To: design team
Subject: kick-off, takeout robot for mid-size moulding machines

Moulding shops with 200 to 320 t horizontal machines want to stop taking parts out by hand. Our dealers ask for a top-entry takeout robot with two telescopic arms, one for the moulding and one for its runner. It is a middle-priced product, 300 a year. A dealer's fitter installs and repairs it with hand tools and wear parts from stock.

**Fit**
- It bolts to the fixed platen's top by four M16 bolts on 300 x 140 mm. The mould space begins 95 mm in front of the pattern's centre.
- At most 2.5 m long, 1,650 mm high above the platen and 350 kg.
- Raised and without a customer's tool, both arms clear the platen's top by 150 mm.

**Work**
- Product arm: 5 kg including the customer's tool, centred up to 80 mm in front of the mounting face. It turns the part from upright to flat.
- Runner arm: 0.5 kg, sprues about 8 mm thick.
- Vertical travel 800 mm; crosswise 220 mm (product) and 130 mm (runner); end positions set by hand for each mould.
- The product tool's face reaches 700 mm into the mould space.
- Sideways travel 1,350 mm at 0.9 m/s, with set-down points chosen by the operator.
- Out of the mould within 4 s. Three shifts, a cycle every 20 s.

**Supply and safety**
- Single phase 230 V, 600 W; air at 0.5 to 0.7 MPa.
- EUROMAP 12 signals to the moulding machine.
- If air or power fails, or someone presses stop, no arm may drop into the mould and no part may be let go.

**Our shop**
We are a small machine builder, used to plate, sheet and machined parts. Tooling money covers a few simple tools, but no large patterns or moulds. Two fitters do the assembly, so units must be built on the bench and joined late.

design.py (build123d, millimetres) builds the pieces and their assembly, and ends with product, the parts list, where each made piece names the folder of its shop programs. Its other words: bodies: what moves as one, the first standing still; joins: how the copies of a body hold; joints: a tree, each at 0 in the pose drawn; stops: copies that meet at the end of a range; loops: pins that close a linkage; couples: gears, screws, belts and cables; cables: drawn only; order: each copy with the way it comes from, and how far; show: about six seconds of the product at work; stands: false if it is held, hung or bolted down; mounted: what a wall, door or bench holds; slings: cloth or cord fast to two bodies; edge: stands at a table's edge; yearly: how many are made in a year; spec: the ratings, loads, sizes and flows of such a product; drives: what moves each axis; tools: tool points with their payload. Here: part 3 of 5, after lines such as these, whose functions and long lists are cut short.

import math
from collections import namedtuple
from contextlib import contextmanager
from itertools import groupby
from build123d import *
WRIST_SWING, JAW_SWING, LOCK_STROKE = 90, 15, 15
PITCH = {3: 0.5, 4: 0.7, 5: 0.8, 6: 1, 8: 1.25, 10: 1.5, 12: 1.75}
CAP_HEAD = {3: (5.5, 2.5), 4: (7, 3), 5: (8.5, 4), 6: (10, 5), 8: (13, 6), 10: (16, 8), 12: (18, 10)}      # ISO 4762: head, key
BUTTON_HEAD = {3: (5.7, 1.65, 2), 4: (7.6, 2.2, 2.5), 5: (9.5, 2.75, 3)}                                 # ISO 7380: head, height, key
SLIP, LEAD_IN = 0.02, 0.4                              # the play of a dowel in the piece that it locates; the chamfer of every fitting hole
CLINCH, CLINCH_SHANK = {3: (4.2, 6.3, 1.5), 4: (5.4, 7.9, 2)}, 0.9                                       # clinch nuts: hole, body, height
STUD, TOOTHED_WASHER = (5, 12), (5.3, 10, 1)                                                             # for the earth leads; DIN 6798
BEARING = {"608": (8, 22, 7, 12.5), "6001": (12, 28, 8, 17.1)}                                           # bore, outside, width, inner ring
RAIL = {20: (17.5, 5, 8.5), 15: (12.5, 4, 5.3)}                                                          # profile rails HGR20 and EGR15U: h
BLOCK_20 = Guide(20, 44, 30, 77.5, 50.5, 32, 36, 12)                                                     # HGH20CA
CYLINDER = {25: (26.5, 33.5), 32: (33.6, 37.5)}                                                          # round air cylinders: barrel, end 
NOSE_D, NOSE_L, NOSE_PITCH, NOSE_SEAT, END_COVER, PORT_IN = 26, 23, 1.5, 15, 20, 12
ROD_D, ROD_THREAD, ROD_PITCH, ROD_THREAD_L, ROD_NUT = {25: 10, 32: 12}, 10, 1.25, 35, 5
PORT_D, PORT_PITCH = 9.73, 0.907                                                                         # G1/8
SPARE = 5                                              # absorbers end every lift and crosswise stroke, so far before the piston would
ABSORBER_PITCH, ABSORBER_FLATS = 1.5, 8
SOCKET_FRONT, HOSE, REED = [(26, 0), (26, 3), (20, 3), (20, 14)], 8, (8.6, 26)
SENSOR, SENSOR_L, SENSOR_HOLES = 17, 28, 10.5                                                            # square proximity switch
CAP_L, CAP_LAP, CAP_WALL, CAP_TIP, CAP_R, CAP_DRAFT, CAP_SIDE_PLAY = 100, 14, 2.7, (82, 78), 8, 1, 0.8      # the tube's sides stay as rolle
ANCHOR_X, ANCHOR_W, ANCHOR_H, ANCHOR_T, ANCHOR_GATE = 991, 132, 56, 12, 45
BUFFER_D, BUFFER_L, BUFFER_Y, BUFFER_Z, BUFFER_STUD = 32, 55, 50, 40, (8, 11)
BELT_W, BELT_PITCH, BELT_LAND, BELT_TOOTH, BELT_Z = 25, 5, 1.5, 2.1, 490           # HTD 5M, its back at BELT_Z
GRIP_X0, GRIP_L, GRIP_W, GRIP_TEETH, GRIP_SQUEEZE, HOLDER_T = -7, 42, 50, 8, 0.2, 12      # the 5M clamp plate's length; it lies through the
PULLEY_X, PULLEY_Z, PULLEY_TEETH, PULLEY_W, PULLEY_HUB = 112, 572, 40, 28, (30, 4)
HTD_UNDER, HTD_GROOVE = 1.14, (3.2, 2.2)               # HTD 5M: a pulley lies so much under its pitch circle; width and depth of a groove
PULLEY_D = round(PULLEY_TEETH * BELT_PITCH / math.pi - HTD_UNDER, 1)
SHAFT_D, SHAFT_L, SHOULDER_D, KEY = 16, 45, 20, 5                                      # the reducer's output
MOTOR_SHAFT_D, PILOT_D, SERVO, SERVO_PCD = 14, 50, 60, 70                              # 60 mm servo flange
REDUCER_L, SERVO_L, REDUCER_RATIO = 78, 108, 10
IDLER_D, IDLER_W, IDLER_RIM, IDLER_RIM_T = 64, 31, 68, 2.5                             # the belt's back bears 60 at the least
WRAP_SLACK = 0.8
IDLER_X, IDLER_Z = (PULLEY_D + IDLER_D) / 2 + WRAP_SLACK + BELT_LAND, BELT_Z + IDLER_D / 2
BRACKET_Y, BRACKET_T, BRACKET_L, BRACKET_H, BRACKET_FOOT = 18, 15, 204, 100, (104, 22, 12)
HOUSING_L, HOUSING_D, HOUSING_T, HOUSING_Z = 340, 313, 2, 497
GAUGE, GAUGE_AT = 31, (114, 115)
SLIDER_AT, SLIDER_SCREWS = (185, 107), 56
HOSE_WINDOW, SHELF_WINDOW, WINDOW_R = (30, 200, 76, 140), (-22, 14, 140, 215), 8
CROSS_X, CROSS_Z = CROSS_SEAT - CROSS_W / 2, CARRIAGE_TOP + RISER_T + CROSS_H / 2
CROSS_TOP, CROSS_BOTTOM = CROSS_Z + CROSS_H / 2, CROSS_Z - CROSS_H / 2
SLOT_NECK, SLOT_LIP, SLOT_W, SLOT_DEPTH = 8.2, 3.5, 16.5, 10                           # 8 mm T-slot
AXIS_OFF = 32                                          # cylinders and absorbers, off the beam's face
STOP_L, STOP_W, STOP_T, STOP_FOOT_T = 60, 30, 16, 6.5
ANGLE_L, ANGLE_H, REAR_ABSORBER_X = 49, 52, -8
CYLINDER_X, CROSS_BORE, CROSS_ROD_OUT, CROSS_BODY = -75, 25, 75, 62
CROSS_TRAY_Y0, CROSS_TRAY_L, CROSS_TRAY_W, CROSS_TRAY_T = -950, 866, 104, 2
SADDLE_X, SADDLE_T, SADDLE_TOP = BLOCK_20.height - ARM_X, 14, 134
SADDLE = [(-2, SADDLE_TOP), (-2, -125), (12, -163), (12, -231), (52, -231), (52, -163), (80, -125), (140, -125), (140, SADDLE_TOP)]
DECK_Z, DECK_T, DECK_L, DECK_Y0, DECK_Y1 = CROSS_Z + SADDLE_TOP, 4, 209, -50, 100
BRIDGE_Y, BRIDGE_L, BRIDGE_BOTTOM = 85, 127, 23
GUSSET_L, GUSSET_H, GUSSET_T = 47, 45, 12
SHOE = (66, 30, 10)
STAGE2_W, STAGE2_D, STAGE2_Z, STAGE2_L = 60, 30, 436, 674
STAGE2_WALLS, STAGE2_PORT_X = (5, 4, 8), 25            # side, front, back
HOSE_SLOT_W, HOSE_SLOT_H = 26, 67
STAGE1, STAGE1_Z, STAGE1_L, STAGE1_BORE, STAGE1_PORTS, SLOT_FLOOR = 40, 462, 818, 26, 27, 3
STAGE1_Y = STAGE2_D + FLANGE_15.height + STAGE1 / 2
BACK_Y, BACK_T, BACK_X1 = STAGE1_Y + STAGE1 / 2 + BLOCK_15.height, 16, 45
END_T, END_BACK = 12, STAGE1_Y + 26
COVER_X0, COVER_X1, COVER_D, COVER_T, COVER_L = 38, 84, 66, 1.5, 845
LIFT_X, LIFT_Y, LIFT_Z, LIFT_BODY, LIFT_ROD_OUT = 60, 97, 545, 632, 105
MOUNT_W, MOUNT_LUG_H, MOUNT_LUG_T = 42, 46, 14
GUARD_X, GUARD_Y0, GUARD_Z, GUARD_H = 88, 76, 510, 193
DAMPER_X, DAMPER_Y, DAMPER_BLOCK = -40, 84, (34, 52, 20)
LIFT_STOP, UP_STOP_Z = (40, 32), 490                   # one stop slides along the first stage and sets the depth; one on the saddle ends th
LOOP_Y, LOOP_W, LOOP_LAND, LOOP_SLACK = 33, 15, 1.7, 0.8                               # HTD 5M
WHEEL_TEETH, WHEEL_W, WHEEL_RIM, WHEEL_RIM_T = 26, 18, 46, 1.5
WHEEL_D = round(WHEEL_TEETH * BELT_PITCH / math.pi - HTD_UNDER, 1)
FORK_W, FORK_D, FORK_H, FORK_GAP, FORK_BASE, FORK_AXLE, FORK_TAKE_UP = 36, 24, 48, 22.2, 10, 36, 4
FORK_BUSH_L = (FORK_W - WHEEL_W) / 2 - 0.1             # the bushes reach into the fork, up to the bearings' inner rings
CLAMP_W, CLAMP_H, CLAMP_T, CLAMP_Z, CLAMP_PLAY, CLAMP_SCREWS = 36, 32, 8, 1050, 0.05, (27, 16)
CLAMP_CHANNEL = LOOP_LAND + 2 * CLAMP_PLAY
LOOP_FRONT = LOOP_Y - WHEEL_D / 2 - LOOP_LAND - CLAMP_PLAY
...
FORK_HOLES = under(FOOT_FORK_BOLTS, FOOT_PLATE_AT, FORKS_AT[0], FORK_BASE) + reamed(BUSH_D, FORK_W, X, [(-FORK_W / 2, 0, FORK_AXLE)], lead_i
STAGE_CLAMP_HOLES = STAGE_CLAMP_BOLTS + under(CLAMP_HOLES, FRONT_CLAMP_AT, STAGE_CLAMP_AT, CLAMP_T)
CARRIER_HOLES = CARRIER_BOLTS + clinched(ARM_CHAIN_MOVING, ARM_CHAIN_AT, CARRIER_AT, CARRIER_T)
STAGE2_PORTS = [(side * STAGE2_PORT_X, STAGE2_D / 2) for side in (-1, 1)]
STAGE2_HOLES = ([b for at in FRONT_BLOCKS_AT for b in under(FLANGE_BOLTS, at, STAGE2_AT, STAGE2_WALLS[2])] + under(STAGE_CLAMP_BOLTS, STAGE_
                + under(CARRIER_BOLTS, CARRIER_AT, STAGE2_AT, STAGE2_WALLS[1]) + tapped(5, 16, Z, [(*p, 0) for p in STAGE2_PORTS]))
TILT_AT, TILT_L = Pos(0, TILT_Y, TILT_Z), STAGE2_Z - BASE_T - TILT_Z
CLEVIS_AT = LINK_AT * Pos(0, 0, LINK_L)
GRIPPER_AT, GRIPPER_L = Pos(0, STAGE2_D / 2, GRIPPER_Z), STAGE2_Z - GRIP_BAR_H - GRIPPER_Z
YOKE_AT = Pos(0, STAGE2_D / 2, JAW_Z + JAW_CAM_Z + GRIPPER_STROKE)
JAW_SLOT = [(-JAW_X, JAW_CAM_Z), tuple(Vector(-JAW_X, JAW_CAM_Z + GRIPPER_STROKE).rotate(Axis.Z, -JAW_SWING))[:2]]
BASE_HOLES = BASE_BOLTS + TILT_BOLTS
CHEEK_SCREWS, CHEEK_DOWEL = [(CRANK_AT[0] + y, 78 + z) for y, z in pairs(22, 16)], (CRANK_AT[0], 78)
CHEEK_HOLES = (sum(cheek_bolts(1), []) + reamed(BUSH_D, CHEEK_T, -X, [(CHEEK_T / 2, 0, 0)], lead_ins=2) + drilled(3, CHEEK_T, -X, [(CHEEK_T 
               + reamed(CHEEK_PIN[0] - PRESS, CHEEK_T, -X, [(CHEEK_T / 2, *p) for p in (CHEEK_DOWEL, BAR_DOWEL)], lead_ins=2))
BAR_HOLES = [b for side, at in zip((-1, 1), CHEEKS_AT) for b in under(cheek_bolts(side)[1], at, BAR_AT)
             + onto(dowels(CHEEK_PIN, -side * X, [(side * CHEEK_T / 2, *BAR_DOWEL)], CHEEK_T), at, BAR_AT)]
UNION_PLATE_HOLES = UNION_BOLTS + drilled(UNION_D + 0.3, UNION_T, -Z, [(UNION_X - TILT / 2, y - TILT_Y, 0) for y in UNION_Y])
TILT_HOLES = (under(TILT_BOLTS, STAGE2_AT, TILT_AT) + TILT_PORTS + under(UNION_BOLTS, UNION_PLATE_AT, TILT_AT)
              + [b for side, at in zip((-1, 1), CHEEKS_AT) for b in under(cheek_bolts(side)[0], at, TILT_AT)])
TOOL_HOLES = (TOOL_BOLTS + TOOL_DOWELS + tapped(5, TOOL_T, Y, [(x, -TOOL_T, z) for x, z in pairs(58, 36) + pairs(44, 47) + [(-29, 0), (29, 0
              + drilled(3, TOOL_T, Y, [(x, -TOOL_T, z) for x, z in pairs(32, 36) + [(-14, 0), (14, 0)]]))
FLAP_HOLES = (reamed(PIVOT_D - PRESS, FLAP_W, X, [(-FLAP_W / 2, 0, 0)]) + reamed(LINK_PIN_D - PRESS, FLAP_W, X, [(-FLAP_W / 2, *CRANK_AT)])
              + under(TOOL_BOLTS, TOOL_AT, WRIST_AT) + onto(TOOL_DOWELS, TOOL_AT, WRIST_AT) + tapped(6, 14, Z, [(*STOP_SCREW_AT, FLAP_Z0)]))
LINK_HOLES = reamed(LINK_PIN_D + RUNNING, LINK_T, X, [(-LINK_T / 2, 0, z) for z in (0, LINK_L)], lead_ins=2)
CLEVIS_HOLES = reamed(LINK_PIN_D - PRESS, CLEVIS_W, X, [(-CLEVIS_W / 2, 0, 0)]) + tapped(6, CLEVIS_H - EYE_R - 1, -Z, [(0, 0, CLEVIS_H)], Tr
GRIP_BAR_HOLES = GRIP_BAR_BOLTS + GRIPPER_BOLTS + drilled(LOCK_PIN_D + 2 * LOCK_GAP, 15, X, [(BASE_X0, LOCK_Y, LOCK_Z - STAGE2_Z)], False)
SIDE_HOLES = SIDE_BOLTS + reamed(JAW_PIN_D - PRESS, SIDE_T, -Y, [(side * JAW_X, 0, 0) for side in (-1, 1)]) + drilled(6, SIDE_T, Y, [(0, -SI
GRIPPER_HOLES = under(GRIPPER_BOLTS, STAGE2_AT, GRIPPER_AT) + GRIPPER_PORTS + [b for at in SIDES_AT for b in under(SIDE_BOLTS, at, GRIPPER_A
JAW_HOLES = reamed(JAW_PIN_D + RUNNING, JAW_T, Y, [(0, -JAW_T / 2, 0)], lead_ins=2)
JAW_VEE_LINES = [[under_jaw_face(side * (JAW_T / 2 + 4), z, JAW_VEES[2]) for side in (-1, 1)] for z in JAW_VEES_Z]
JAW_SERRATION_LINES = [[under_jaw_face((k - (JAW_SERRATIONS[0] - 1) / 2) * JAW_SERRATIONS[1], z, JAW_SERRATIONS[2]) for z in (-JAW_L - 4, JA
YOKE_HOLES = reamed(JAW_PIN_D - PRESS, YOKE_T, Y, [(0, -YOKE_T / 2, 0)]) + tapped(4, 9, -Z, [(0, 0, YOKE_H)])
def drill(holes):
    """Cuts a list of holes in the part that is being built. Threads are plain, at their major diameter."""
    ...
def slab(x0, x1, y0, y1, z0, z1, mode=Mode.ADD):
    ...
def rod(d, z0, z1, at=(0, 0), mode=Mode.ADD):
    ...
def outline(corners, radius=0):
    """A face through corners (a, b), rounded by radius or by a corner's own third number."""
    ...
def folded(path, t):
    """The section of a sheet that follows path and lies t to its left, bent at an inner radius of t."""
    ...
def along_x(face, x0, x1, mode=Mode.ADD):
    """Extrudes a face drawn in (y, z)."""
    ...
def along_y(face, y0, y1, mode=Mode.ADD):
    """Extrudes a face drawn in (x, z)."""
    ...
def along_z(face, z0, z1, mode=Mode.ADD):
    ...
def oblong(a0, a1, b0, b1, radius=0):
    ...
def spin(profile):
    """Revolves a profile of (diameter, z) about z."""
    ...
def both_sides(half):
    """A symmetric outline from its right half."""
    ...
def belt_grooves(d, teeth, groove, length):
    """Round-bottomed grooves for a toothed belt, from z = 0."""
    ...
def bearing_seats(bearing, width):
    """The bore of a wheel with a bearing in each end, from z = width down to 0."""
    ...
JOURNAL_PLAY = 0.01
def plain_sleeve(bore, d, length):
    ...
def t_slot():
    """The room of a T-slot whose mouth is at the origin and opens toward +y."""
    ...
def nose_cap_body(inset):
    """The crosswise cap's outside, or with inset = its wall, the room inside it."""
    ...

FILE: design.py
def make_cross_cap(holes=NOSE_CAP_HOLES):
    with BuildPart() as cap:
        add(nose_cap_body(0))
        add(nose_cap_body(CAP_WALL), mode=Mode.SUBTRACT)
        drill(holes)
    return cap.part


def make_cross_tray():
    with BuildPart() as tray:
        along_y(folded([(-CROSS_TRAY_W, 22), (-CROSS_TRAY_W, -CROSS_TRAY_T), (0, -CROSS_TRAY_T), (0, 56)], CROSS_TRAY_T), 0, CROSS_TRAY_L)
        drill(CROSS_TRAY_HOLES)
    return tray.part


def make_stop_block():
    with BuildPart() as block:
        along_x(outline(both_sides([(STOP_L / 2, 0), (STOP_L / 2, STOP_FOOT_T, 2), (STOP_T / 2, STOP_FOOT_T, 4.5), (STOP_T / 2, AXIS_OFF + STOP_W / 2, 3)])), -STOP_W / 2, STOP_W / 2)
        drill(STOP_HOLES)
    return block.part


def angle(x0, x1, holes):
    with BuildPart() as bracket:
        along_x(outline([(0, 0), (ANGLE_L, 0), (ANGLE_L, STOP_FOOT_T), (NOSE_SEAT, STOP_FOOT_T), (NOSE_SEAT, ANGLE_H), (0, ANGLE_H)]), x0, x1)
        drill(holes)
    return bracket.part


def make_rod_angle():
    return angle(CROSS_X - REAR_ABSORBER_X - 10, CROSS_X - CYLINDER_X + 14, ROD_ANGLE_HOLES)


def make_rear_stop():
    return angle(CROSS_X - REAR_ABSORBER_X - 10, STOP_W / 2, ANGLE_BOLTS)


def make_nose_angle():
    return angle(-MOUNT_W / 2, MOUNT_W / 2, NOSE_ANGLE_HOLES)


# ================================================================ saddle
def make_saddle():
    with BuildPart() as saddle:
        along_x(outline(SADDLE, 3), 0, SADDLE_T)
        drill(SADDLE_HOLES)
    return saddle.part


def make_bridge():
    with BuildPart() as bridge:
        along_y(outline([(0, -BRIDGE_BOTTOM), (0, DECK_Z - CROSS_TOP - AXIS_OFF), (-BRIDGE_L, DECK_Z - CROSS_TOP - AXIS_OFF, 3), (-BRIDGE_L, -BRIDGE_BOTTOM, 18)]), 0, NOSE_SEAT)
        drill(BRIDGE_HOLES)
    return bridge.part


def make_gusset():
    with BuildPart() as gusset:
        along_y(outline([(0, 0), (-GUSSET_L, 0, 2), (-GUSSET_L, -GUSSET_H, 28), (0, -GUSSET_H)]), 0, GUSSET_T)
        drill(GUSSET_HOLES)
    return gusset.part


def make_rod_lug():
    with BuildPart() as lug:
        tip = CROSS_X - BLOCK_20.height - 14
        along_y(outline([(0, -15), (0, 15), (tip, 15, 10), (tip, -15, 10)]), 0, NOSE_SEAT)
        drill(LUG_HOLES)
    return lug.part


def make_deck():
    cylinder_x = CYLINDER_X - BLOCK_20.height - SADDLE_T
    with BuildPart() as deck:
        along_z(outline([(0, SADDLE[0][0]), (0, DECK_Y1), (-DECK_L, DECK_Y1), (-DECK_L, DECK_Y0), (-64, DECK_Y0), (-64, SADDLE[0][0])], 4), 0, DECK_T)
        along_z(oblong(cylinder_x - 14, cylinder_x + 14, 8, BRIDGE_Y - 2, 5), 0, DECK_T, Mode.SUBTRACT)      # the cylinder's valve and hoses
        drill(DECK_HOLES)
    return deck.part


def make_chain_shoe():
    with BuildPart() as shoe:
        along_z(oblong(-SHOE[0] / 2, SHOE[0] / 2, -SHOE[1] / 2, SHOE[1] / 2, 3), 0, SHOE[2])
        drill(SHOE_HOLES)
    return shoe.part


def make_chain_post():
    with BuildPart() as post:
        along_z(folded([(-POST_T, 48), (-POST_T, 0), (POST_W - POST_T, 0)], POST_T), 3 * POST_T, POST_H)
        along_y(folded([(-28, 0), (0, 0), (0, 4 * POST_T)], POST_T), 3 * POST_T, 48)
        drill(POST_HOLES)
    return post.part

def make_arm_bracket():
    seat_top = LIFT_Z + 4 - CROSS_Z
    with BuildPart() as bracket:
        along_y(outline([(BACK_X0, -119), (LIFT_X + 24, -119, 5), (LIFT_X + 24, seat_top, 2), (BACK_X1, seat_top, 5.5), (BACK_X1, SADDLE_TOP, 5), (BACK_X0, SADDLE_TOP)]), 0, BACK_T)
        drill(BACK_HOLES)
    return bracket.part


def make_cylinder_mount():
    face, back = LOOP_BACK - LIFT_Y, BACK_Y - LIFT_Y
    with BuildPart() as mount:
        along_x(outline([(face, -NOSE_SEAT), (back, -NOSE_SEAT), (back, 0), (face + MOUNT_LUG_T, 0), (face + MOUNT_LUG_T, MOUNT_LUG_H), (face, MOUNT_LUG_H)]), -MOUNT_W / 2, MOUNT_W / 2)
        drill(MOUNT_HOLES)
    return mount.part


def make_damper_block():
    w, d, t = DAMPER_BLOCK
    back = BACK_Y - DAMPER_Y
    with BuildPart() as block:
        along_z(outline(both_sides([(w / 2, back), (w / 2, back - d, 10)])), -t, 0)
        drill(DAMPER_HOLES)
    return block.part


def make_lift_stop():
    side, high = LIFT_STOP
    with BuildPart() as stop:
        along_z(oblong(-side / 2, side / 2, -side / 2, side / 2, 2), 0, high)
        drill(LIFT_STOP_HOLES)
    return stop.part


def make_cylinder_guard():
    front = GUARD_Y0 - BACK_Y - BACK_T
    with BuildPart() as guard:
        along_z(folded([(0, front), (0, COVER_T), (28 - GUARD_X, COVER_T)], COVER_T), 0, GUARD_H)
        drill(GUARD_HOLES)
    return guard.part


# ================================================================ first stage
def first_section():
    with BuildSketch() as section:
        RectangleRounded(STAGE1, STAGE1, 2)
        Circle(STAGE1_BORE / 2, mode=Mode.SUBTRACT)
        add(oblong(-STAGE1_BORE / 2, SLOT_DEPTH + SLOT_FLOOR - STAGE1 / 2, -STAGE1_BORE / 2, STAGE1_BORE / 2))
        add(Rot(0, 0, 90) * Pos(0, STAGE1 / 2) * t_slot(), mode=Mode.SUBTRACT)      # for the depth stop
        with GridLocations(STAGE1_PORTS, STAGE1_PORTS, 2, 2):
            Circle((6 - PITCH[6]) / 2, mode=Mode.SUBTRACT)
    return section.sketch


def make_first_stage():
    with BuildPart() as stage:
        along_z(first_section(), 0, STAGE1_L)
        drill(STAGE1_HOLES)
    return stage.part


def end_plate(back, holes):
    """The front of both end plates lies inside the belt cover."""
    front = [(back[-1][0], STAGE2_D + 4), (COVER_X0, STAGE2_D + 4, 5.5), (COVER_X0, COVER_T), (COVER_X1 - COVER_T, COVER_T)]
    with BuildPart() as plate:
        along_z(outline(front + back, 3), 0, END_T)
        drill(holes)
    return plate.part


def make_foot_plate():
    tip, front = DAMPER_X - 13, STAGE1_Y - 14      # the ear that carries the absorber
    return end_plate([(COVER_X1 - COVER_T, LIFT_Y + 15, 10), (LIFT_X - 16, LIFT_Y + 15), (STAGE1 / 2 + 2, END_BACK, 8), (tip, END_BACK), (tip, front),
                      (-STAGE1 / 2, front, 5.5)], FOOT_PLATE_HOLES)


def make_top_plate():
    return end_plate([(COVER_X1 - COVER_T, COVER_D + 6), (COVER_X0, COVER_D + 6, 8), (STAGE1 / 2 + 2, END_BACK), (DAMPER_X - 12, END_BACK)], TOP_PLATE_HOLES)


def make_pulley_fork():
    with BuildPart() as fork:
        along_y(outline(both_sides([(FORK_W / 2, 0), (FORK_W / 2, FORK_H), (FORK_GAP / 2, FORK_H), (FORK_GAP / 2, FORK_BASE)])), -FORK_D / 2, FORK_D / 2)
        drill(FORK_HOLES)
    return fork.part


def make_arm_pulley():
    with BuildPart() as pulley:
        spin([(WHEEL_D, 0), (WHEEL_D, WHEEL_W - WHEEL_RIM_T), (WHEEL_RIM, WHEEL_W - WHEEL_RIM_T), (WHEEL_RIM, WHEEL_W), *bearing_seats("608", WHEEL_W)])
        belt_grooves(WHEEL_D, WHEEL_TEETH, HTD_GROOVE, WHEEL_W - WHEEL_RIM_T)
    return pulley.part


PULLEY_SPACER = (8.2, 12, WHEEL_W - 2 * BEARING["608"][2])


def make_pulley_spacer():
    return plain_sleeve(*PULLEY_SPACER)


FORK_OVER = FORK_W + 2 * BUSH_RIM_T
AXLE_D, AXLE_HEAD, AXLE_GROOVE, AXLE_L = BEARING["608"][0] - JOURNAL_PLAY, (12, 2), (6, FORK_OVER + 0.1, 0.9), FORK_OVER + 3      # groove for DIN 6799


def make_pulley_axle():
    d, z, width = AXLE_GROOVE
    with BuildPart() as axle:
        spin([(0, -AXLE_HEAD[1]), (AXLE_HEAD[0], -AXLE_HEAD[1]), (AXLE_HEAD[0], 0), (AXLE_D, 0), (AXLE_D, z), (d, z), (d, z + width), (AXLE_D, z + width),
              (AXLE_D, AXLE_L - 0.5), (AXLE_D - 1, AXLE_L), (0, AXLE_L)])
    return axle.part


BUSH_FIT = BUSH_D + 0.04
BUSH_BORE, FORK_BUSH_BORE = PIVOT_D + 0.07, BEARING["608"][0] + 0.03      # for a pin that turns and an axle that stands; a bore closes by 0.02 when its bush is pressed in


def flanged_bush(bore, length):
    with BuildPart() as bush:
        spin([(bore + 2 * LEAD_IN, -BUSH_RIM_T), (BUSH_RIM, -BUSH_RIM_T), (BUSH_RIM, 0), (BUSH_FIT, 0), (BUSH_FIT, length - 0.5), (BUSH_FIT - 1, length),
              (bore + 2 * LEAD_IN, length), (bore, length - LEAD_IN), (bore, LEAD_IN - BUSH_RIM_T)])
    return bush.part


def make_fork_bush():
    return flanged_bush(FORK_BUSH_BORE, FORK_BUSH_L)


def make_belt_cover():
    with BuildPart() as cover:
        along_z(folded([(COVER_X0 - COVER_X1, 0), (0, 0), (0, COVER_D)], COVER_T), 0, COVER_L)
        drill(COVER_HOLES)
    return cover.part


def make_belt_clamp():
    with BuildPart() as clamp:
        along_z(oblong(-CLAMP_W / 2, CLAMP_W / 2, -CLAMP_H / 2, CLAMP_H / 2, 2), 0, CLAMP_T)
        slab(-LOOP_W / 2 - 0.2, LOOP_W / 2 + 0.2, -CLAMP_H / 2, CLAMP_H / 2, 0, CLAMP_CHANNEL, Mode.SUBTRACT)
        with BuildSketch():      # grooves for the belt's teeth
            with GridLocations(0, BELT_PITCH, 1, 6):
                SlotCenterToCenter(LOOP_W, HTD_GROOVE[0])
        extrude(amount=CLAMP_CHANNEL + HTD_GROOVE[1], mode=Mode.SUBTRACT)
        drill(CLAMP_HOLES)
    return clamp.part


# ================================================================ second stage
def second_section():
    side, front, back = STAGE2_WALLS
    with BuildSketch() as section:
        add(oblong(-STAGE2_W / 2, STAGE2_W / 2, 0, STAGE2_D, 1.5))
        add(oblong(side - STAGE2_W / 2, STAGE2_W / 2 - side, front, STAGE2_D - back, 1), mode=Mode.SUBTRACT)
        with Locations(*STAGE2_PORTS):
            Circle(4.8)
            Circle((5 - PITCH[5]) / 2, mode=Mode.SUBTRACT)
    return section.sketch


def make_second_stage():
    with BuildPart() as stage:
        along_z(second_section(), 0, STAGE2_L)
        with BuildSketch(Plane.XZ):      # the hoses come in at the top and leave at the bottom
            with Locations((0, 0), (0, STAGE2_L)):
                SlotOverall(2 * HOSE_SLOT_H, HOSE_SLOT_W, rotation=90)
        extrude(amount=-STAGE2_WALLS[1], mode=Mode.SUBTRACT)
        drill(STAGE2_HOLES)
    return stage.part


def make_stage_clamp():
    tip, back = LIFT_X + CLAMP_W / 2 - STAGE2_W / 2, STAGE2_D + 1 - LOOP_FRONT
    with BuildPart() as clamp:
        along_z(outline([(0, -CLAMP_T), (tip, -CLAMP_T), (tip, 0), (CLAMP_T, 0), (CLAMP_T, back), (0, back)]), -CLAMP_H / 2, CLAMP_H / 2)
        drill(STAGE_CLAMP_HOLES)
    return clamp.part


def make_chain_carrier():
    with BuildPart() as carrier:
        along_z(folded([(CARRIER_T, -CARRIER_D), (CARRIER_T, 0), (-13, 0)], CARRIER_T), 0, CARRIER_H)
        drill(CARRIER_HOLES)
    return carrier.part


# ================================================================ wrist
def make_wrist_base():
    with BuildPart() as base:
        along_z(oblong(BASE_X0, STAGE2_W / 2 + 2, BASE_Y0, BASE_Y1, 2), -BASE_T, 0)
        drill(BASE_HOLES)
    return base.part


def make_wrist_cheek():
    with BuildPart() as cheek:
        along_x(oblong(CHEEK_Y0, CHEEK_Y1, CHEEK_Z0, CHEEK_Z1, 3), -CHEEK_T / 2, CHEEK_T / 2)
        drill(CHEEK_HOLES)
    return cheek.part


def make_wrist_bush():
    return flanged_bush(BUSH_BORE, CHEEK_T)


def make_wrist_flap():
    y, z = CRANK_AT
    with BuildPart() as flap:
        along_x(outline([(FLAP_FACE, FLAP_Z0, 1), (8, FLAP_Z0, 6.5), (y - 1, z - 10, EYE_R - 0.5), (y + 10, z, EYE_R - 0.5), (FLAP_HUB, 1, 6.5), (FLAP_HUB, 8, 5),
                         (-3, FLAP_Z1, 3), (FLAP_FACE, FLAP_Z1, 1)]), -FLAP_W / 2, FLAP_W / 2)
        slab(-(LINK_T + FORK_PLAY) / 2, (LINK_T + FORK_PLAY) / 2, FLAP_HUB + 1, 2 * CRANK, -2 * CRANK, FLAP_Z1, Mode.SUBTRACT)
        drill(FLAP_HOLES)
    return flap.part


def make_wrist_link():
    with BuildPart() as link:
        with BuildSketch(Plane.YZ):
            with Locations((0, LINK_L / 2)):
                SlotCenterToCenter(LINK_L, 2 * EYE_R, rotation=90)
        extrude(amount=LINK_T / 2, both=True)
        chamfer([e for e in link.edges() if e.bounding_box().size.X < 0.01], LEAD_IN)
        drill(LINK_HOLES)
    return link.part


def make_wrist_clevis():
    with BuildPart() as clevis:
        along_x(outline(both_sides([(EYE_R, CLEVIS_H), (EYE_R, -EYE_R, EYE_R - 1)])), -CLEVIS_W / 2, CLEVIS_W / 2)
        slab(-(LINK_T + FORK_PLAY) / 2, (LINK_T + FORK_PLAY) / 2, -EYE_R, EYE_R, -EYE_R, EYE_R + 1, Mode.SUBTRACT)
        drill(CLEVIS_HOLES)
    return clevis.part


def make_wrist_stop():
    with BuildPart() as bar:
        slab(-TILT / 2, TILT / 2, 0, BAR_T, BAR_Z0, BAR_Z1)
        drill(BAR_HOLES)
    return bar.part


def make_tool_plate():
    with BuildPart() as plate:
        along_y(oblong(-TOOL_W / 2, TOOL_W / 2, -TOOL_H / 2, TOOL_H / 2, 2), -TOOL_T, 0)
        drill(TOOL_HOLES)
    return plate.part


def make_union_plate():
    with BuildPart() as plate:
        along_y(folded([(0, 24), (0, -UNION_T), (UNION_X - TILT / 2 + 12, -UNION_T)], UNION_T), -TILT / 2, TILT / 2)
        slab(8, UNION_X - TILT / 2 + 12, UNION_Y[0] - 12 - TILT_Y, UNION_Y[-1] + 12 - TILT_Y, -UNION_T, 0)
        drill(UNION_PLATE_HOLES)
    return plate.part


# ================================================================ sprue gripper
def make_gripper_bar():
    with BuildPart() as bar:
        slab(BASE_X0, GRIP_BAR_X1, GRIP_BAR_Y0, BASE_Y1, -GRIP_BAR_H, 0)
        for z in (-GRIP_BAR_H / 3, -2 * GRIP_BAR_H / 3):
            slab(BASE_X0, GRIP_BAR_X1, GRIP_BAR_Y0, GRIP_BAR_Y0 + GRIP_BAR_GROOVE[1], z - GRIP_BAR_GROOVE[0] / 2, z + GRIP_BAR_GROOVE[0] / 2, Mode.SUBTRACT)
        drill(GRIP_BAR_HOLES)
    return bar.part


def make_gripper_side():
    with BuildPart() as side:
        along_y(outline(both_sides([(GRIPPER_W / 2, SIDE_Z1, 1), (GRIPPER_W / 2, 10, 20), (14, SIDE_Z0, 6)])), -SIDE_T, 0)
        drill(SIDE_HOLES)
    return side.part


def make_jaw(grooves=JAW_VEE_LINES + JAW_SERRATION_LINES):
    """The right jaw, standing as when it is shut; the left one is the same piece turned round."""
    with BuildPart() as jaw:
        along_y(outline([(JAW_BITE + JAW_HOLLOW, -JAW_ROOT, 4.5), (JAW_BITE, -JAW_L), (1, -JAW_L, 2), (3, -14, 4.5), (8, -3, 4), (8, 43, 5), (-4, 43, 4),
                         (-16.5, 21, 4), (-14, 13, 3), (-7, 9, 4.5), (-7, -4, 4.5)]), -JAW_T / 2, JAW_T / 2)
        for start, end in grooves:
            way = end - start
            extrude(Plane(start, x_dir=way.cross(X).cross(way), z_dir=way) * outline([(0, 0), (-4, 4), (-4, -4)]), way.length, dir=way.normalized(), mode=Mode.SUBTRACT)
        slab(-20, 20, JAW_TAIL_T - JAW_T / 2, JAW_T / 2, 6.5, 50, Mode.SUBTRACT)      # the tails pass each other and the yoke
        with BuildSketch(Plane.XZ):
            SlotCenterPoint(tuple((Vector(JAW_SLOT[0]) + Vector(JAW_SLOT[1])) / 2)[:2], JAW_SLOT[1], JAW_PIN_D + 0.1)
        extrude(amount=JAW_T / 2, both=True, mode=Mode.SUBTRACT)
        drill(JAW_HOLES)
    return jaw.part


def make_gripper_yoke():
    with BuildPart() as yoke:
        along_y(outline(both_sides([(YOKE_W / 2, YOKE_H), (YOKE_W / 2, -YOKE_W / 2, 5)])), -YOKE_T / 2, YOKE_T / 2)
        drill(YOKE_HOLES)
    return yoke.part


# ================================================================ standard parts
def hexagon(across, z0, z1, mode=Mode.ADD):
    with BuildSketch() as flats:
        RegularPolygon(across / 2, 6, major_radius=False)
    along_z(flats.sketch, z0, z1, mode)


def make_screw(m, length):
    head, key = CAP_HEAD[m]
    with BuildPart() as screw:
        spin([(0, -length), (0.8 * m, -length), (m, 0.1 * m - length), (m, 0), (head, 0), (head, 0.9 * m), (head - 0.2 * m, m), (0, m)])
        hexagon(key, 0.45 * m, m, Mode.SUBTRACT)
    return screw.part


def make_button_screw(m, length):
    head, high, key = BUTTON_HEAD[m]
    with BuildPart() as screw:
        spin([(0, -length), (0.8 * m, -length), (m, 0.1 * m - length), (m, 0), (head, 0), (head, 0.15 * high), (0.85 * head, 0.6 * high), (0.5 * head, high), (0, high)])
        hexagon(key, 0.4 * high, high, Mode.SUBTRACT)
    return screw.part


def make_nut(d, across, high):
    with BuildPart() as nut:
        hexagon(across, 0, high)
        rod(d, 0, high, mode=Mode.SUBTRACT)
    return nut.part


def make_ring(bore, d, high):
    """Washers, standoffs and bearing rings."""
    with BuildPart() as ring:
        rod(d, 0, high)
        rod(bore, 0, high, mode=Mode.SUBTRACT)
    return ring.part


def make_clinch_nut(m):
    hole, body, high = CLINCH[m]
    with BuildPart() as nut:
        spin([(m, -CLINCH_SHANK), (hole, -CLINCH_SHANK), (hole, 0), (body, 0), (body, high), (m, high)])
    return nut.part


def make_stud():
    d, length = STUD
    with BuildPart() as stud:
        spin([(0, 0), (d, 0), (d, length - 0.6), (d - 1.2, length), (0, length)])
    return stud.part


def make_inner_ring(name):
    bore, _, width, ring = BEARING[name]
    return make_ring(bore, ring, width)


def make_outer_ring(name):
    _, d, width, ring = BEARING[name]
    with BuildPart() as outer:      # with its balls and seals
        spin([(d - 3.4, 0), (d, 0), (d, width), (d - 3.4, width), (d - 3.4, width - 0.3), (ring + 0.1, width - 0.3), (ring + 0.1, 0.3), (d - 3.4, 0.3)])
    return outer.part


def make_dowel(d, length):
    with BuildPart() as dowel:
        spin([(0, 0), (d - 1, 0), (d, 0.5), (d, length - 0.5), (d - 1, length), (0, length)])
    return dowel.part


def make_set_screw(m, length):
    with BuildPart() as screw:
        spin([(0, -length), (0.8 * m, -length), (m, 0.1 * m - length), (m, 0), (0, 0)])
        hexagon(m / 2, -0.6 * m, 0, Mode.SUBTRACT)
    return screw.part


def make_stop_screw():
    """From the face of its head, in which a urethane pad lies; the pad is drawn pressed flush"""
    with BuildPart() as screw:
        hexagon(10, 0, STOP_SCREW_HEAD)
        rod(6, STOP_SCREW_HEAD, STOP_SCREW_HEAD + STOP_SCREW_L)
    return screw.part


def make_e_clip():
    with BuildPart() as clip:
        with BuildSketch():
            Circle(6)
            Circle(3, mode=Mode.SUBTRACT)
            Polygon((0, -2.6), (2, -2.6), (7, -3.6), (7, 3.6), (2, 2.6), (0, 2.6), align=None, mode=Mode.SUBTRACT)
        extrude(amount=0.7)
    return clip.part


SLOT_NUT_HOLE = tapped(6, 6, -Z, [(0, 0, -SLOT_LIP)], True)


def make_slot_nut():
    with BuildPart() as nut:
        along_z(oblong(-7.5, 7.5, -7.5, 7.5, 1), -SLOT_LIP - 6, -SLOT_LIP)
        drill(SLOT_NUT_HOLE)
    return nut.part


def make_key():
    with BuildPart() as key:
        with BuildSketch(Plane.YZ):
            SlotOverall(20, KEY, rotation=90)
        extrude(amount=KEY)
    return key.part


# ================================================================ guides, belts and chains
def rail_section(size, play=0):
    w, h = size / 2 + play, RAIL[size][0] + play
    return outline(both_sides([(w, 0), (w, 0.3 * h), (w - 2.2, 0.42 * h), (w - 2.2, 0.6 * h), (w, 0.72 * h), (w, h - 1.5), (w - 1.5, h)]))


def make_rail(size, length, holes):
    with BuildPart() as rail:
        along_x(rail_section(size), 0, length)
        drill(holes)
    return rail.part


def make_block(guide, holes):
    """A ball block about the foot of its rail: steel body, return caps, wipers, and a grease nipple toward +x."""
    body = min(guide.width, 34 if guide.rail == 15 else 44) / 2
    with BuildPart() as block:
        slab(-guide.length / 2, guide.length / 2, 0.5 - body, body - 0.5, 4.6, guide.height - 1)
        if guide.across / 2 > body:
            slab(-guide.steel / 2, guide.steel / 2, -guide.width / 2, guide.width / 2, guide.height - FLANGE_T, guide.height)
            for b in holes:
                rod(8, 0, b.at.Z, (b.at.X, b.at.Y), Mode.SUBTRACT)
        else:
            slab(-guide.steel / 2, guide.steel / 2, -body, body, 4.6, guide.height)
        with Locations(Plane((guide.length / 2, 0, guide.height - 6), z_dir=X)):
            Cylinder(0.15 * guide.rail, guide.nipple, align=UPRIGHT)
        along_x(rail_section(guide.rail, 0.04), -guide.length, guide.length, Mode.SUBTRACT)
        drill(holes)
    return block.part


BELT_L = 2 * (ANCHOR_X + GRIP_MIDDLE) + GRIP_TEETH * BELT_PITCH
BELT_CUT = BELT_PITCH * round((BELT_L + math.pi * (PULLEY_D + IDLER_D + 2 * BELT_LAND) / 2 + 2 * (PULLEY_Z - IDLER_Z - IDLER_X)) / BELT_PITCH)      # with its loop


def make_traverse_belt():
    """The belt along the beam, teeth down. It is drawn on straight under its loop"""
    count, tip = int(BELT_L // BELT_PITCH), BELT_LAND + BELT_TOOTH
    tooth = [(-1.5, -BELT_LAND), (-0.9, -tip), (0.9, -tip), (1.5, -BELT_LAND)]
    teeth = [(x + (k - (count - 1) / 2) * BELT_PITCH, z) for k in range(count) for x, z in tooth]
    with BuildPart() as belt:
        along_y(outline([(-BELT_L / 2, 0), (-BELT_L / 2, -BELT_LAND), *teeth, (BELT_L / 2, -BELT_LAND), (BELT_L / 2, 0)]), -BELT_W / 2, BELT_W / 2)
    return belt.part


def make_belt_loop():
    """The part of that belt which the idlers lead over the drive pulley; it travels with the carriage. Its teeth are left off"""
    r, idler, rise = PULLEY_D / 2 + WRAP_SLACK, IDLER_D / 2, PULLEY_Z - WRAP_SLACK - IDLER_Z
    with BuildSketch() as under_idlers:
        with Locations((-IDLER_X, -rise), (IDLER_X, -rise)):
            Circle(idler + BELT_LAND)
            Circle(idler, mode=Mode.SUBTRACT)
        with Locations((0, -rise)):
            Rectangle(2 * IDLER_X, idler - 0.1, align=(Align.CENTER, Align.MAX), mode=Mode.INTERSECT)
    with BuildPart() as loop:
        with BuildSketch(Plane.XZ):
            Circle(r + BELT_LAND)
            Rectangle(2 * (r + BELT_LAND), rise, align=(Align.CENTER, Align.MAX))
            Circle(r, mode=Mode.SUBTRACT)
            Rectangle(2 * r, rise, align=(Align.CENTER, Align.MAX), mode=Mode.SUBTRACT)
            add(under_idlers.sketch)
        extrude(amount=BELT_W / 2, both=True)
    return loop.part


def make_doubling_belt():
    """Endless, toothed and taut; it is drawn plain and a little clear of its pulleys"""
    with BuildPart() as belt:
        with BuildSketch(Plane.YZ):
            with Locations((LOOP_SLACK, LOOP_SPAN / 2)):
                SlotCenterToCenter(LOOP_SPAN, WHEEL_D + 2 * (LOOP_SLACK + LOOP_LAND), rotation=90)
                SlotCenterToCenter(LOOP_SPAN, WHEEL_D + 2 * LOOP_SLACK, rotation=90, mode=Mode.SUBTRACT)
        extrude(amount=LOOP_W / 2, both=True)
    return belt.part


def chain_station(chain, s):
    """Place in (x, z) at length s from a chain's fixed end: x runs along it, y points into the bend."""
    bend = math.pi * chain.radius
    if s < chain.fixed:
        return Location((s - chain.fixed, -chain.radius))
    if s > chain.fixed + bend:
        return Location((chain.fixed + bend - s, chain.radius), 180)
    a = (s - chain.fixed) / chain.radius
    return Location((chain.radius * math.sin(a), -chain.radius * math.cos(a)), math.degrees(a))


def make_chain(chain, holes, outer_bar):
    """A cable chain about the middle of its bend: inner and outer side plates, pivots, cross bars and two end brackets. Its links are drawn as one"""
    h, w = chain.height / 2, chain.width / 2
    length = chain.fixed + math.pi * chain.radius + chain.moving
    count = round(length / chain.link)
    link = length / count
    joints = [chain_station(chain, k * link) for k in range(1, count)]
    middles = [chain_station(chain, (k + 0.5) * link) for k in range(count)]
    with BuildSketch() as plates:
        Circle(chain.radius + h)
        Circle(chain.radius - h, mode=Mode.SUBTRACT)
        Rectangle(2 * length, 2 * length, align=(Align.MAX, Align.CENTER), mode=Mode.SUBTRACT)
        add(oblong(-chain.fixed, 0, -chain.radius - h, h - chain.radius))
        add(oblong(-chain.moving, 0, chain.radius - h, chain.radius + h))
        with Locations(*joints):
            Polygon((0, -0.3 * h), (1.6, h + 1), (-1.6, h + 1), align=None, mode=Mode.SUBTRACT)
        with Locations(*middles):
            Circle(0.16 * h, mode=Mode.SUBTRACT)
    with BuildSketch() as bars:
        with Locations(*[at * Pos(0, 1.6 - h) for at in middles]):
            Rectangle(outer_bar * link, CHAIN_WALL)
        with Locations(*[at * Pos(0, h - 1.4) for at in middles]):
            Rectangle(0.45 * link, CHAIN_WALL)
    with BuildPart() as part:
        for y in (-w, -chain.inside / 2 - CHAIN_WALL, chain.inside / 2, w - CHAIN_WALL):
            along_y(plates.sketch, y, y + CHAIN_WALL)
        along_y(bars.sketch, 0.5 - w, w - 0.5)
        for run, b in zip((chain.fixed, chain.moving), holes[::2]):
            slab(-run - CHAIN_TONGUE, 3 - run, -w, w, *sorted((b.at.Z, b.at.Z + b.way.Z * CHAIN_WALL)))
        drill(holes)
    return part.part


def make_buffer():
    m, length = BUFFER_STUD
    with BuildPart() as buffer:
        spin([(0, -length), (m, -length), (m, 0), (BUFFER_D, 0), (BUFFER_D, BUFFER_L - 4), (BUFFER_D - 6, BUFFER_L), (0, BUFFER_L)])
    return buffer.part


# ================================================================ servo and reducer (z from the flange toward the back)
PILOT = [(0, -3), (PILOT_D - 1, -3), (PILOT_D - 0.02, -2.5), (PILOT_D - 0.02, 0), (0, 0)]


def make_servo_stator():
    with BuildPart() as stator:
        along_z(oblong(-SERVO / 2, SERVO / 2, -SERVO / 2, SERVO / 2, 3), 0, SERVO_L - 24)
        for x, y in SERVO_SQUARE:
            rod(13, 8, SERVO_L, (x * 1.06, y * 1.06), Mode.SUBTRACT)
        rod(54, SERVO_L - 24, SERVO_L)      # encoder
        spin(PILOT)
        slab(SERVO / 2, SERVO / 2 + 14, -9, 9, 52, 74)      # power socket
        slab(24, SERVO / 2 + 12, -8, 8, SERVO_L - 20, SERVO_L - 4)      # encoder socket
        rod(MOTOR_SHAFT_D + 0.1, -3, SERVO_L - 10, mode=Mode.SUBTRACT)
        rod(31, 14, 70, mode=Mode.SUBTRACT)
        drill(SERVO_BOLTS)
    return stator.part


def make_servo_rotor():
    with BuildPart() as rotor:
        rod(MOTOR_SHAFT_D, -30, SERVO_L - 12)
        rod(30, 14.1, 69.9)
    return rotor.part


COLLAR_X, COLLAR_Z = 11.5, 65
COLLAR_BOLT = bolts(4, 12, -Y, 17.5, [(COLLAR_X, 18, COLLAR_Z)], 14)
COLLAR_THREAD = tapped(4, 13.5, -Y, [(COLLAR_X, -0.5, COLLAR_Z)], True)


def make_reducer_case():
    with BuildPart() as case:
        for z0, z1 in ((0, 12), (REDUCER_L - 24, REDUCER_L)):
            along_z(oblong(-SERVO / 2, SERVO / 2, -SERVO / 2, SERVO / 2, 3), z0, z1)
        rod(SERVO - 1, 12, REDUCER_L - 24)
        spin(PILOT)
        rod(SHOULDER_D + 0.1, -3, 20, mode=Mode.SUBTRACT)
        rod(46, 20, 42, mode=Mode.SUBTRACT)
        rod(26.1, 42, REDUCER_L, mode=Mode.SUBTRACT)
        rod(36.2, 55.9, REDUCER_L, mode=Mode.SUBTRACT)
        drill(drilled(8, SERVO / 2, -Y, [(COLLAR_X, SERVO / 2, COLLAR_Z)]))      # key hole for the collar's screw
        rod(PILOT_D, REDUCER_L - 3.5, REDUCER_L, mode=Mode.SUBTRACT)
        drill(REDUCER_HOLES)
    return case.part


KEY_AT, SHOULDER_Z = Pos(SHAFT_D / 2 - 3, 0, 15 - SHAFT_L), PULLEY_W / 2 + PULLEY_HUB[1] - BRACKET_Y - BRACKET_T


def make_reducer_output():
    with BuildPart() as output:
        spin([(0, -SHAFT_L), (SHAFT_D - 1, -SHAFT_L), (SHAFT_D, 0.5 - SHAFT_L), (SHAFT_D, SHOULDER_Z), (SHOULDER_D, SHOULDER_Z), (SHOULDER_D, 20.1), (45, 20.1), (45, 41.9), (8.1, 41.9), (8.1, 28), (0, 28)])
        with Locations(KEY_AT):
            add(make_key(), mode=Mode.SUBTRACT)
        drill(SHAFT_HOLE)
    return output.part


def make_reducer_sun():
    with BuildPart() as sun:
        spin([(0, 29), (8, 29), (8, 43), (26, 43), (26, 56), (36, 56), (36, REDUCER_L - 5), (MOTOR_SHAFT_D, REDUCER_L - 5), (MOTOR_SHAFT_D, REDUCER_L - 31), (0, REDUCER_L - 31)])
        slab(0, 18, -0.5, 0.5, 56, REDUCER_L, Mode.SUBTRACT)      # the collar's slit
        drill(COLLAR_BOLT + COLLAR_THREAD)
    return sun.part

# ================================================================ pneumatics (z from a cylinder's shoulder toward its tail)
def ports(bore, length):
    return tapped(PORT_D, 7, -Y, [(0, CYLINDER[bore][1] / 2 - 2, z) for z in (PORT_IN, length - PORT_IN)], True, PORT_PITCH)


def make_barrel(bore, length):
    (tube, cover), gland, tail = CYLINDER[bore], ROD_D[bore] + 0.1, length - END_COVER
    with BuildPart() as barrel:
        spin([(gland, -NOSE_L), (NOSE_D, -NOSE_L), (NOSE_D, 0), (cover, 0), (cover, END_COVER + 1), (tube, END_COVER + 2), (tube, tail - 2), (cover, tail - 1), (cover, length - 1),
              (cover - 2, length), (0, length), (0, tail), (bore, tail), (bore, END_COVER), (gland, END_COVER)])
        for b in ports(bore, length):
            slab(-cover, cover, b.at.Y, cover, b.at.Z - 8, b.at.Z + 8, Mode.SUBTRACT)
        drill(ports(bore, length))
    return barrel.part


def make_piston_rod(bore, length, out, stroke):
    """Drawn in as far as the absorber lets it."""
    with BuildPart() as piston:
        rod(ROD_THREAD, -out, ROD_THREAD_L - out)
        rod(ROD_D[bore], ROD_THREAD_L - out, END_COVER + SPARE + stroke)
        rod(bore - 0.1, END_COVER + SPARE + stroke, length - END_COVER - SPARE)
    return piston.part


def make_elbow(thread, d, high, knob=0):
    """A swivel push-in elbow, its hose toward -y; with a knob it is an exhaust throttle."""
    with BuildPart() as elbow:
        rod(thread, -0.6 * thread, 0)
        hexagon(0.85 * d, 0, 3)
        rod(d, 3, high)
        with Locations(Plane((0, 0, high - d / 2), z_dir=-Y)):
            Cylinder(0.47 * d, 1.5 * d, align=UPRIGHT)
        if knob:
            rod(4, high, high + knob)
            rod(9, high + knob - 4, high + knob)
    return elbow.part


CHECK_L, CHECK_PILOT_X = 34, 10


def make_check_throttle():
    """A throttle with a check valve in its hose end, which holds the air in the cylinder until the pilot line beside it has pressure."""
    with BuildPart() as valve:
        add(make_elbow(PORT_D, 14, 18, 7))
        rod(14, 3, 18, (0, -CHECK_L / 2))
        for x, d in ((0, 13), (CHECK_PILOT_X, 8)):
            with Locations(Plane((x, -CHECK_L / 2, 11), z_dir=-Y)):
                Cylinder(d / 2, CHECK_L / 2, align=UPRIGHT)
    return valve.part


def make_absorber(size):
    """From its cap at z = 0; the plunger is drawn pressed home"""
    nose, tail, plunger, flats = size.length - size.body, size.length - ABSORBER_FLATS, 0.35 * size.d, 0.7 * size.d
    with BuildPart() as absorber:
        spin([(0, 0), (size.cap - 3, 0), (size.cap, 2), (size.cap, nose / 3), (plunger, nose / 3), (plunger, nose), (size.d, nose), (size.d, tail), (flats, tail),
              (flats, size.length), (0, size.length)])
    return absorber.part


def make_tie(bore, hose=REED[0]):
    """A strap round a barrel and the hose or reed switch at its +y side."""
    r = CYLINDER[bore][0] / 2
    with BuildSketch() as inside:
        Circle(r)
        with Locations((0, r + hose / 2)):
            Circle(hose / 2)
        Polygon((0, 0), (0.72 * r, 0.69 * r), (0.4 * hose, r + 0.75 * hose), (-0.4 * hose, r + 0.75 * hose), (-0.72 * r, 0.69 * r), align=None)
    with BuildPart() as tie:
        with BuildSketch():
            add(inside.sketch)
            offset(amount=1)
        extrude(amount=4)
        slab(-2.5, 2.5, r + hose, r + hose + 4, 0, 4)
        along_z(inside.sketch, 0, 4, Mode.SUBTRACT)
    return tie.part


def make_reed_switch():
    d, length = REED
    with BuildPart() as switch:
        spin([(0, -length), (d - 3, -length), (d, 3 - length), (d, -1), (d - 2, 0), (0, 0)])
    return switch.part


def make_tool_coupling():
    """Plugs into a bulkhead union; shut until a tool's hose goes in."""
    with BuildPart() as coupling:
        spin([(0, 10), (6.2, 10), (6.2, -14), (11, -16), (11, -36), (8, -38), (8, -44), (0, -44)])
    return coupling.part


def make_tool_check():
    """Two check valves in a block, each opened by the other's line; it plugs into two bulkhead unions and takes a coupling under each."""
    with BuildPart() as block:
        along_z(oblong(-TOOL_CHECK_W / 2, TOOL_CHECK_W / 2, -TOOL_CHECK_D / 2, TOOL_CHECK_D / 2, 2), -TOOL_CHECK_L, -2)
        for side in (-1, 1):
            at = (0, side * (UNION_Y[2] - UNION_Y[1]) / 2)
            rod(6.2, -3, 10, at)
            rod(6.2, -TOOL_CHECK_L, 11 - TOOL_CHECK_L, at, Mode.SUBTRACT)
    return block.part


def make_lock_body():
    with BuildPart() as body:
        along_z(oblong(-LOCK / 2, LOCK / 2, -LOCK / 2, LOCK / 2, 4), 0, LOCK_L)
        slab(LOCK / 2 - 1, LOCK, -1.5, 1.5, 0, LOCK_L, Mode.SUBTRACT)
        slab(-LOCK, 1 - LOCK / 2, -1.5, 1.5, 0, LOCK_L, Mode.SUBTRACT)
        rod(LOCK_PIN_D + 0.05, 0, LOCK_L, mode=Mode.SUBTRACT)
        rod(25, 18, 26 + LOCK_STROKE, mode=Mode.SUBTRACT)
        drill(LOCK_BOLTS + LOCK_PORT)
    return body.part


def make_lock_pin():
    """Shot out by its spring, as it stands without air; its valve or the knob draws it back."""
    d = LOCK_PIN_D - 0.05
    with BuildPart() as pin:
        spin([(0, -LOCK_PIN_OUT), (d - 2, -LOCK_PIN_OUT), (d, 1 - LOCK_PIN_OUT), (d, 18), (24.9, 18), (24.9, 26), (d, 26), (d, LOCK_L + 5), (26, LOCK_L + 7), (28, LOCK_L + 11),
              (22, LOCK_L + 16), (0, LOCK_L + 18)])
    return pin.part


def make_wrist_cylinder():
    """A square-bodied cylinder of 32 bore, with two reed switches at its left."""
    with BuildPart() as body:
        along_z(oblong(-TILT / 2, TILT / 2, -TILT / 2, TILT / 2, 2), 0, TILT_L)
        for x in (-12, 12):
            slab(x - 2, x + 2, -TILT / 2, 3 - TILT / 2, 0, TILT_L - 20, Mode.SUBTRACT)
        for z in (36, 78):
            slab(-TILT / 2 - 4, -TILT / 2, -17, -11, z, z + 22)
        rod(ROD_D[32] + 0.1, 0, 48, mode=Mode.SUBTRACT)
        rod(32, 48, 60 + math.ceil(WRIST_STROKE), mode=Mode.SUBTRACT)
        for side in (-1, 1):
            drill(drilled(5, 7, -side * X, [(side * TILT / 2, 0, WRIST_Z + CHEEK_DOWEL[1] - TILT_Z)], False))
        drill(TILT_HOLES)
    return body.part


WRIST_ROD_END = CLEVIS_AT.position.Z + CLEVIS_H - TILT_Z
GRIPPER_ROD_END = YOKE_AT.position.Z + YOKE_H - GRIPPER_Z


def make_wrist_rod():
    with BuildPart() as piston:
        rod(6, WRIST_ROD_END - 7.5, WRIST_ROD_END)
        rod(ROD_D[32], WRIST_ROD_END, 48)
        rod(31.9, 48, 60)
    return piston.part


def make_gripper_cylinder():
    """A flat cylinder of 20 bore, with slots for the switch that reports a held sprue, and room behind its piston for the spring that shuts the jaws."""
    with BuildPart() as body:
        along_z(oblong(-GRIPPER_W / 2, GRIPPER_W / 2, -GRIPPER_D / 2, GRIPPER_D / 2, 1.5), 0, GRIPPER_L)
        for x in (-13, 13):
            slab(x - 1.5, x + 1.5, -GRIPPER_D / 2, 2 - GRIPPER_D / 2, 20, GRIPPER_L - 20, Mode.SUBTRACT)
        rod(8.1, 0, 45, mode=Mode.SUBTRACT)
        rod(20, 45, 55 + GRIPPER_STROKE, mode=Mode.SUBTRACT)
        rod(15.5, 45, 85 + GRIPPER_STROKE, mode=Mode.SUBTRACT)      # spring
        drill(GRIPPER_HOLES)
    return body.part


def make_gripper_rod():
    """Drawn in; the whole bore pushes the jaws shut."""
    with BuildPart() as piston:
        rod(4, GRIPPER_ROD_END - 7, GRIPPER_ROD_END)
        rod(8, GRIPPER_ROD_END, 45 + GRIPPER_STROKE)
        rod(19.9, 45 + GRIPPER_STROKE, 55 + GRIPPER_STROKE)
    return piston.part


def make_panel_part(thread, behind, front):
    """A round part with a threaded neck for a panel at z = 0; front is its profile of (diameter, z) on the outside."""
    with BuildPart() as part:
        spin([(0, -behind), (thread - 2, -behind), (thread - 2, -12), (thread, -12), (thread, 0), *front, (0, front[-1][1])])
    return part.part


def make_grommet(window, sheet):
    """Lines a window in a sheet whose face is z = 0."""
    a0, a1, b0, b1 = window
    with BuildPart() as grommet:
        for grow, z0, z1, mode in ((3, 0, 1.5, Mode.ADD), (0, -sheet, 0, Mode.ADD), (0.6, -sheet - 1.5, -sheet, Mode.ADD), (-2, -sheet - 1.5, 1.5, Mode.SUBTRACT)):
            along_z(oblong(a0 - grow, a1 + grow, b0 - grow, b1 + grow, WINDOW_R + grow), z0, z1, mode)
    return grommet.part


def make_gland():
    with BuildPart() as gland:
        rod(GLAND_D, -10, 0)
        hexagon(24, 0, 5)
        spin([(0, 5), (22, 5), (22, 17), (16, 23), (0, 23)])
        rod(10.5, -10, 23, mode=Mode.SUBTRACT)
    return gland.part


def make_union():
    with BuildPart() as union:
        rod(UNION_D, -18, 0)
        hexagon(14, 0, 5)
        rod(12, 5, 15)
        rod(6.2, -18, 15, mode=Mode.SUBTRACT)
    return union.part


def make_manifold():
    """Solenoid valves on a common base, with their push-in outlets on top."""
    half = STATIONS * VALVE_PITCH / 2
    with BuildPart() as manifold:
        slab(-26, 26, -half - 15, half + 15, 0, 21)
        with Locations((0, 0, 21)):
            with GridLocations(0, VALVE_PITCH, 1, STATIONS):
                Box(104, VALVE_PITCH - 1.5, 26, align=UPRIGHT)
        with Locations((0, 0, 47)):
            with GridLocations(2 * OUTLET_X, VALVE_PITCH, 2, STATIONS):
                Cylinder(6, OUTLET_Z - 47, align=UPRIGHT)
        for side in (-1, 1):
            rod(12, 47, OUTLET_Z, (side * 3 * OUTLET_X, half - VALVE_PITCH / 2))
        drill(MANIFOLD_BOLTS + PRESSURE_PORT)
    return manifold.part


def make_unit(size, holes, sockets=(), fins=0):
    """A boxed unit on a mounting ear plate; sockets are (x, y, width, depth) on its top."""
    w, d, h = size
    reach = [max(v / 2, max(abs(tuple(b.at)[k]) for b in holes) + 6) for k, v in enumerate((w, d))]
    with BuildPart() as unit:
        slab(-reach[0], reach[0], -reach[1], reach[1], 0, EAR_T)
        along_z(oblong(-w / 2, w / 2, -d / 2, d / 2, 2), EAR_T, h)
        for x, y, a, b in sockets:
            slab(x - a / 2, x + a / 2, y - b / 2, y + b / 2, h, h + 10)
        if fins:
            with Locations((w / 4, 0, h - 14)):
                with GridLocations(w / 2 / (fins + 1), 0, fins, 1):
                    Box(4, d, 14, align=UPRIGHT, mode=Mode.SUBTRACT)
        drill(holes)
    return unit.part


def make_regulator():
    """Filter-regulator with bowl, knob and gauge on its wall bracket, behind a shut-off valve that takes a padlock; y is up."""
    with BuildPart() as unit:
        slab(-40, 40, 8, 28, 0, EAR_T)
        slab(-22, 22, -22, 28, 0, 54)
        with Locations(Plane((0, 28, 32), z_dir=Y)):
            Cylinder(16, 42, align=UPRIGHT)
        with Locations(Plane((0, -22, 32), z_dir=-Y)):
            Cylinder(19, 78, align=UPRIGHT)
            Cylinder(5, 92, align=UPRIGHT)
        rod(40, 54, 72)
        slab(22, 52, -13, 13, 17, 47)
        rod(22, 47, 60, (37, 0))
        with Locations(Plane((-38, 0, 32), z_dir=X)):
            Cylinder(9, 100, align=UPRIGHT)
        drill(REGULATOR_BOLTS)
    return unit.part


# ================================================================ switches
def make_proximity_switch():
    with BuildPart() as switch:
        along_z(oblong(SENSOR_NOSE - SENSOR_L, SENSOR_NOSE, -SENSOR / 2, SENSOR / 2, 1.5), 0, SENSOR)
        drill(SENSOR_BOLTS)
    return switch.part


def make_snap_in(size, behind, panel, bezel, face):
    """A square unit that snaps into a panel at z = 0: bezel (border, height), face (width, depth, height)."""
    w, d = (v / 2 - 0.1 for v in size)
    with BuildPart() as unit:
        slab(-w, w, -d, d, -behind, 0)
        along_z(oblong(-w - bezel[0], w + bezel[0], -d - bezel[0], d + bezel[0], 2), 0, bezel[1])
        slab(-face[0] / 2, face[0] / 2, -face[1] / 2, face[1] / 2, bezel[1], bezel[1] + face[2])
        along_x(outline(both_sides([(d + 0.6, -panel - 0.05), (d - 1, -panel - 10)])), -w / 2, w / 2)
        for side in (-1, 1):      # the barbs stand on springy tongues
            slab(-w / 2 - 1, w / 2 + 1, *sorted((side * (d - 2.6), side * (d - 1.2))), -panel - 9, -0.5, Mode.SUBTRACT)
    return unit.part


def make_vacuum_switch():
    with BuildPart() as switch:
        add(make_snap_in((GAUGE, GAUGE), 28, HOUSING_T, (2, 4), (28, 28, 1)))
        slab(-11, 11, -2, 11, 4.2, 5, Mode.SUBTRACT)      # display
        for x in (-8, 0, 8):      # keys
            rod(5, 5, 6, (x, -8))
    return switch.part


PRESSURE_L = 46


def make_pressure_switch():
    with BuildPart() as switch:
        spin([(0, -0.6 * PORT_D), (PORT_D, -0.6 * PORT_D), (PORT_D, 0), (13, 0), (13, PRESSURE_L - 4), (8, PRESSURE_L), (0, PRESSURE_L)])
        hexagon(14, 36, 42)
    return switch.part


def make_slide_switch():
    with BuildPart() as switch:
        slab(-7, 7, -SLIDER_SCREWS / 2 - 5, SLIDER_SCREWS / 2 + 5, -HOUSING_T - 5, -HOUSING_T)
        slab(-7, 7, -18, 18, -20, -HOUSING_T)
        slab(-3, 3, -5, 5, -HOUSING_T, 5)
        drill(SLIDER_HOLES)
    return switch.part


# ================================================================ copies and their order of assembly
PLACES, BODIES, JOINS, BENCHES = {}, {"frame": []}, [], [[]]


def copies(piece, body, places):
    places, known = places if isinstance(places, list) else [places], PLACES.setdefault(piece, [])
    names = [f"{piece}-{len(known) + k + 1}" for k in range(len(places))]
    known += places
    BODIES.setdefault(body, []).extend(names)
    return names


def step(names, way=None, travel=0, **words):
    BENCHES[-1].append({"put": names, **({"from": tuple(way), "travel": travel} if way else {}), **words})
    return names[0]


def put(piece, body, places, way=None, travel=0, join=None, **words):
    """One step; join is (how, the copies that each of these is joined to)."""
    names = copies(piece, body, places)
    if join:
        JOINS.extend([name, other, join[0]] for name in names for other in join[1:])
    return step(names, way, travel, **words)


def put_unit(parts, at, way=None, travel=0):
    """The fixed and moving parts of a bought unit, as (piece, body)."""
    names = [copies(piece, body, at)[0] for piece, body in parts]
    step(names, way, travel)
    return names


@contextmanager
def aside(group, way=None, travel=0, **words):
    """What is put inside this block is built on a bench and then goes in as one."""
    BENCHES.append([])
    yield
    steps = BENCHES.pop()
    BENCHES[-1].append({"group": group, "steps": steps})
    step([f"@{group}"], way, travel, **words)


def mouth(b):
    """The seat of a hole's screw, with z pointing out of the hole."""
    return Plane(b.at + b.way * b.sunk, z_dir=-b.way).location


def screw_in(holes, at, body, brought=None):
    """brought: the move by which screws in a nook come to their holes."""
    for ((head, m, length), way, sunk), like in groupby([b for b in holes if b.screw], key=lambda b: (b.screw, b.way, b.sunk)):
        piece, seats, out, travel = f"{head} M{m}x{length}", [at * mouth(b) for b in like], turned(at, -way), length + sunk + 2
        if brought:
            put(piece, body, seats, path=[tuple(out * travel), tuple(brought)])
        else:
            put(piece, body, seats, out, travel)


def bolt_on(piece, body, at, holes, way, travel=30, **words):
    name = put(piece, body, at, way, travel, **words)
    screw_in(holes, at, body)
    return name


def fit_dowels(holes, at, body, host):
    for (pin, way), like in groupby([b for b in holes if b.pin], key=lambda b: (b.pin, b.way)):
        tips = [at * Plane(b.at + way * (pin[1] if b.through else b.depth), z_dir=-way).location for b in like]
        put("Dowel {}x{}".format(*pin), body, tips, turned(at, -way), pin[1] + 2, ("press", host))
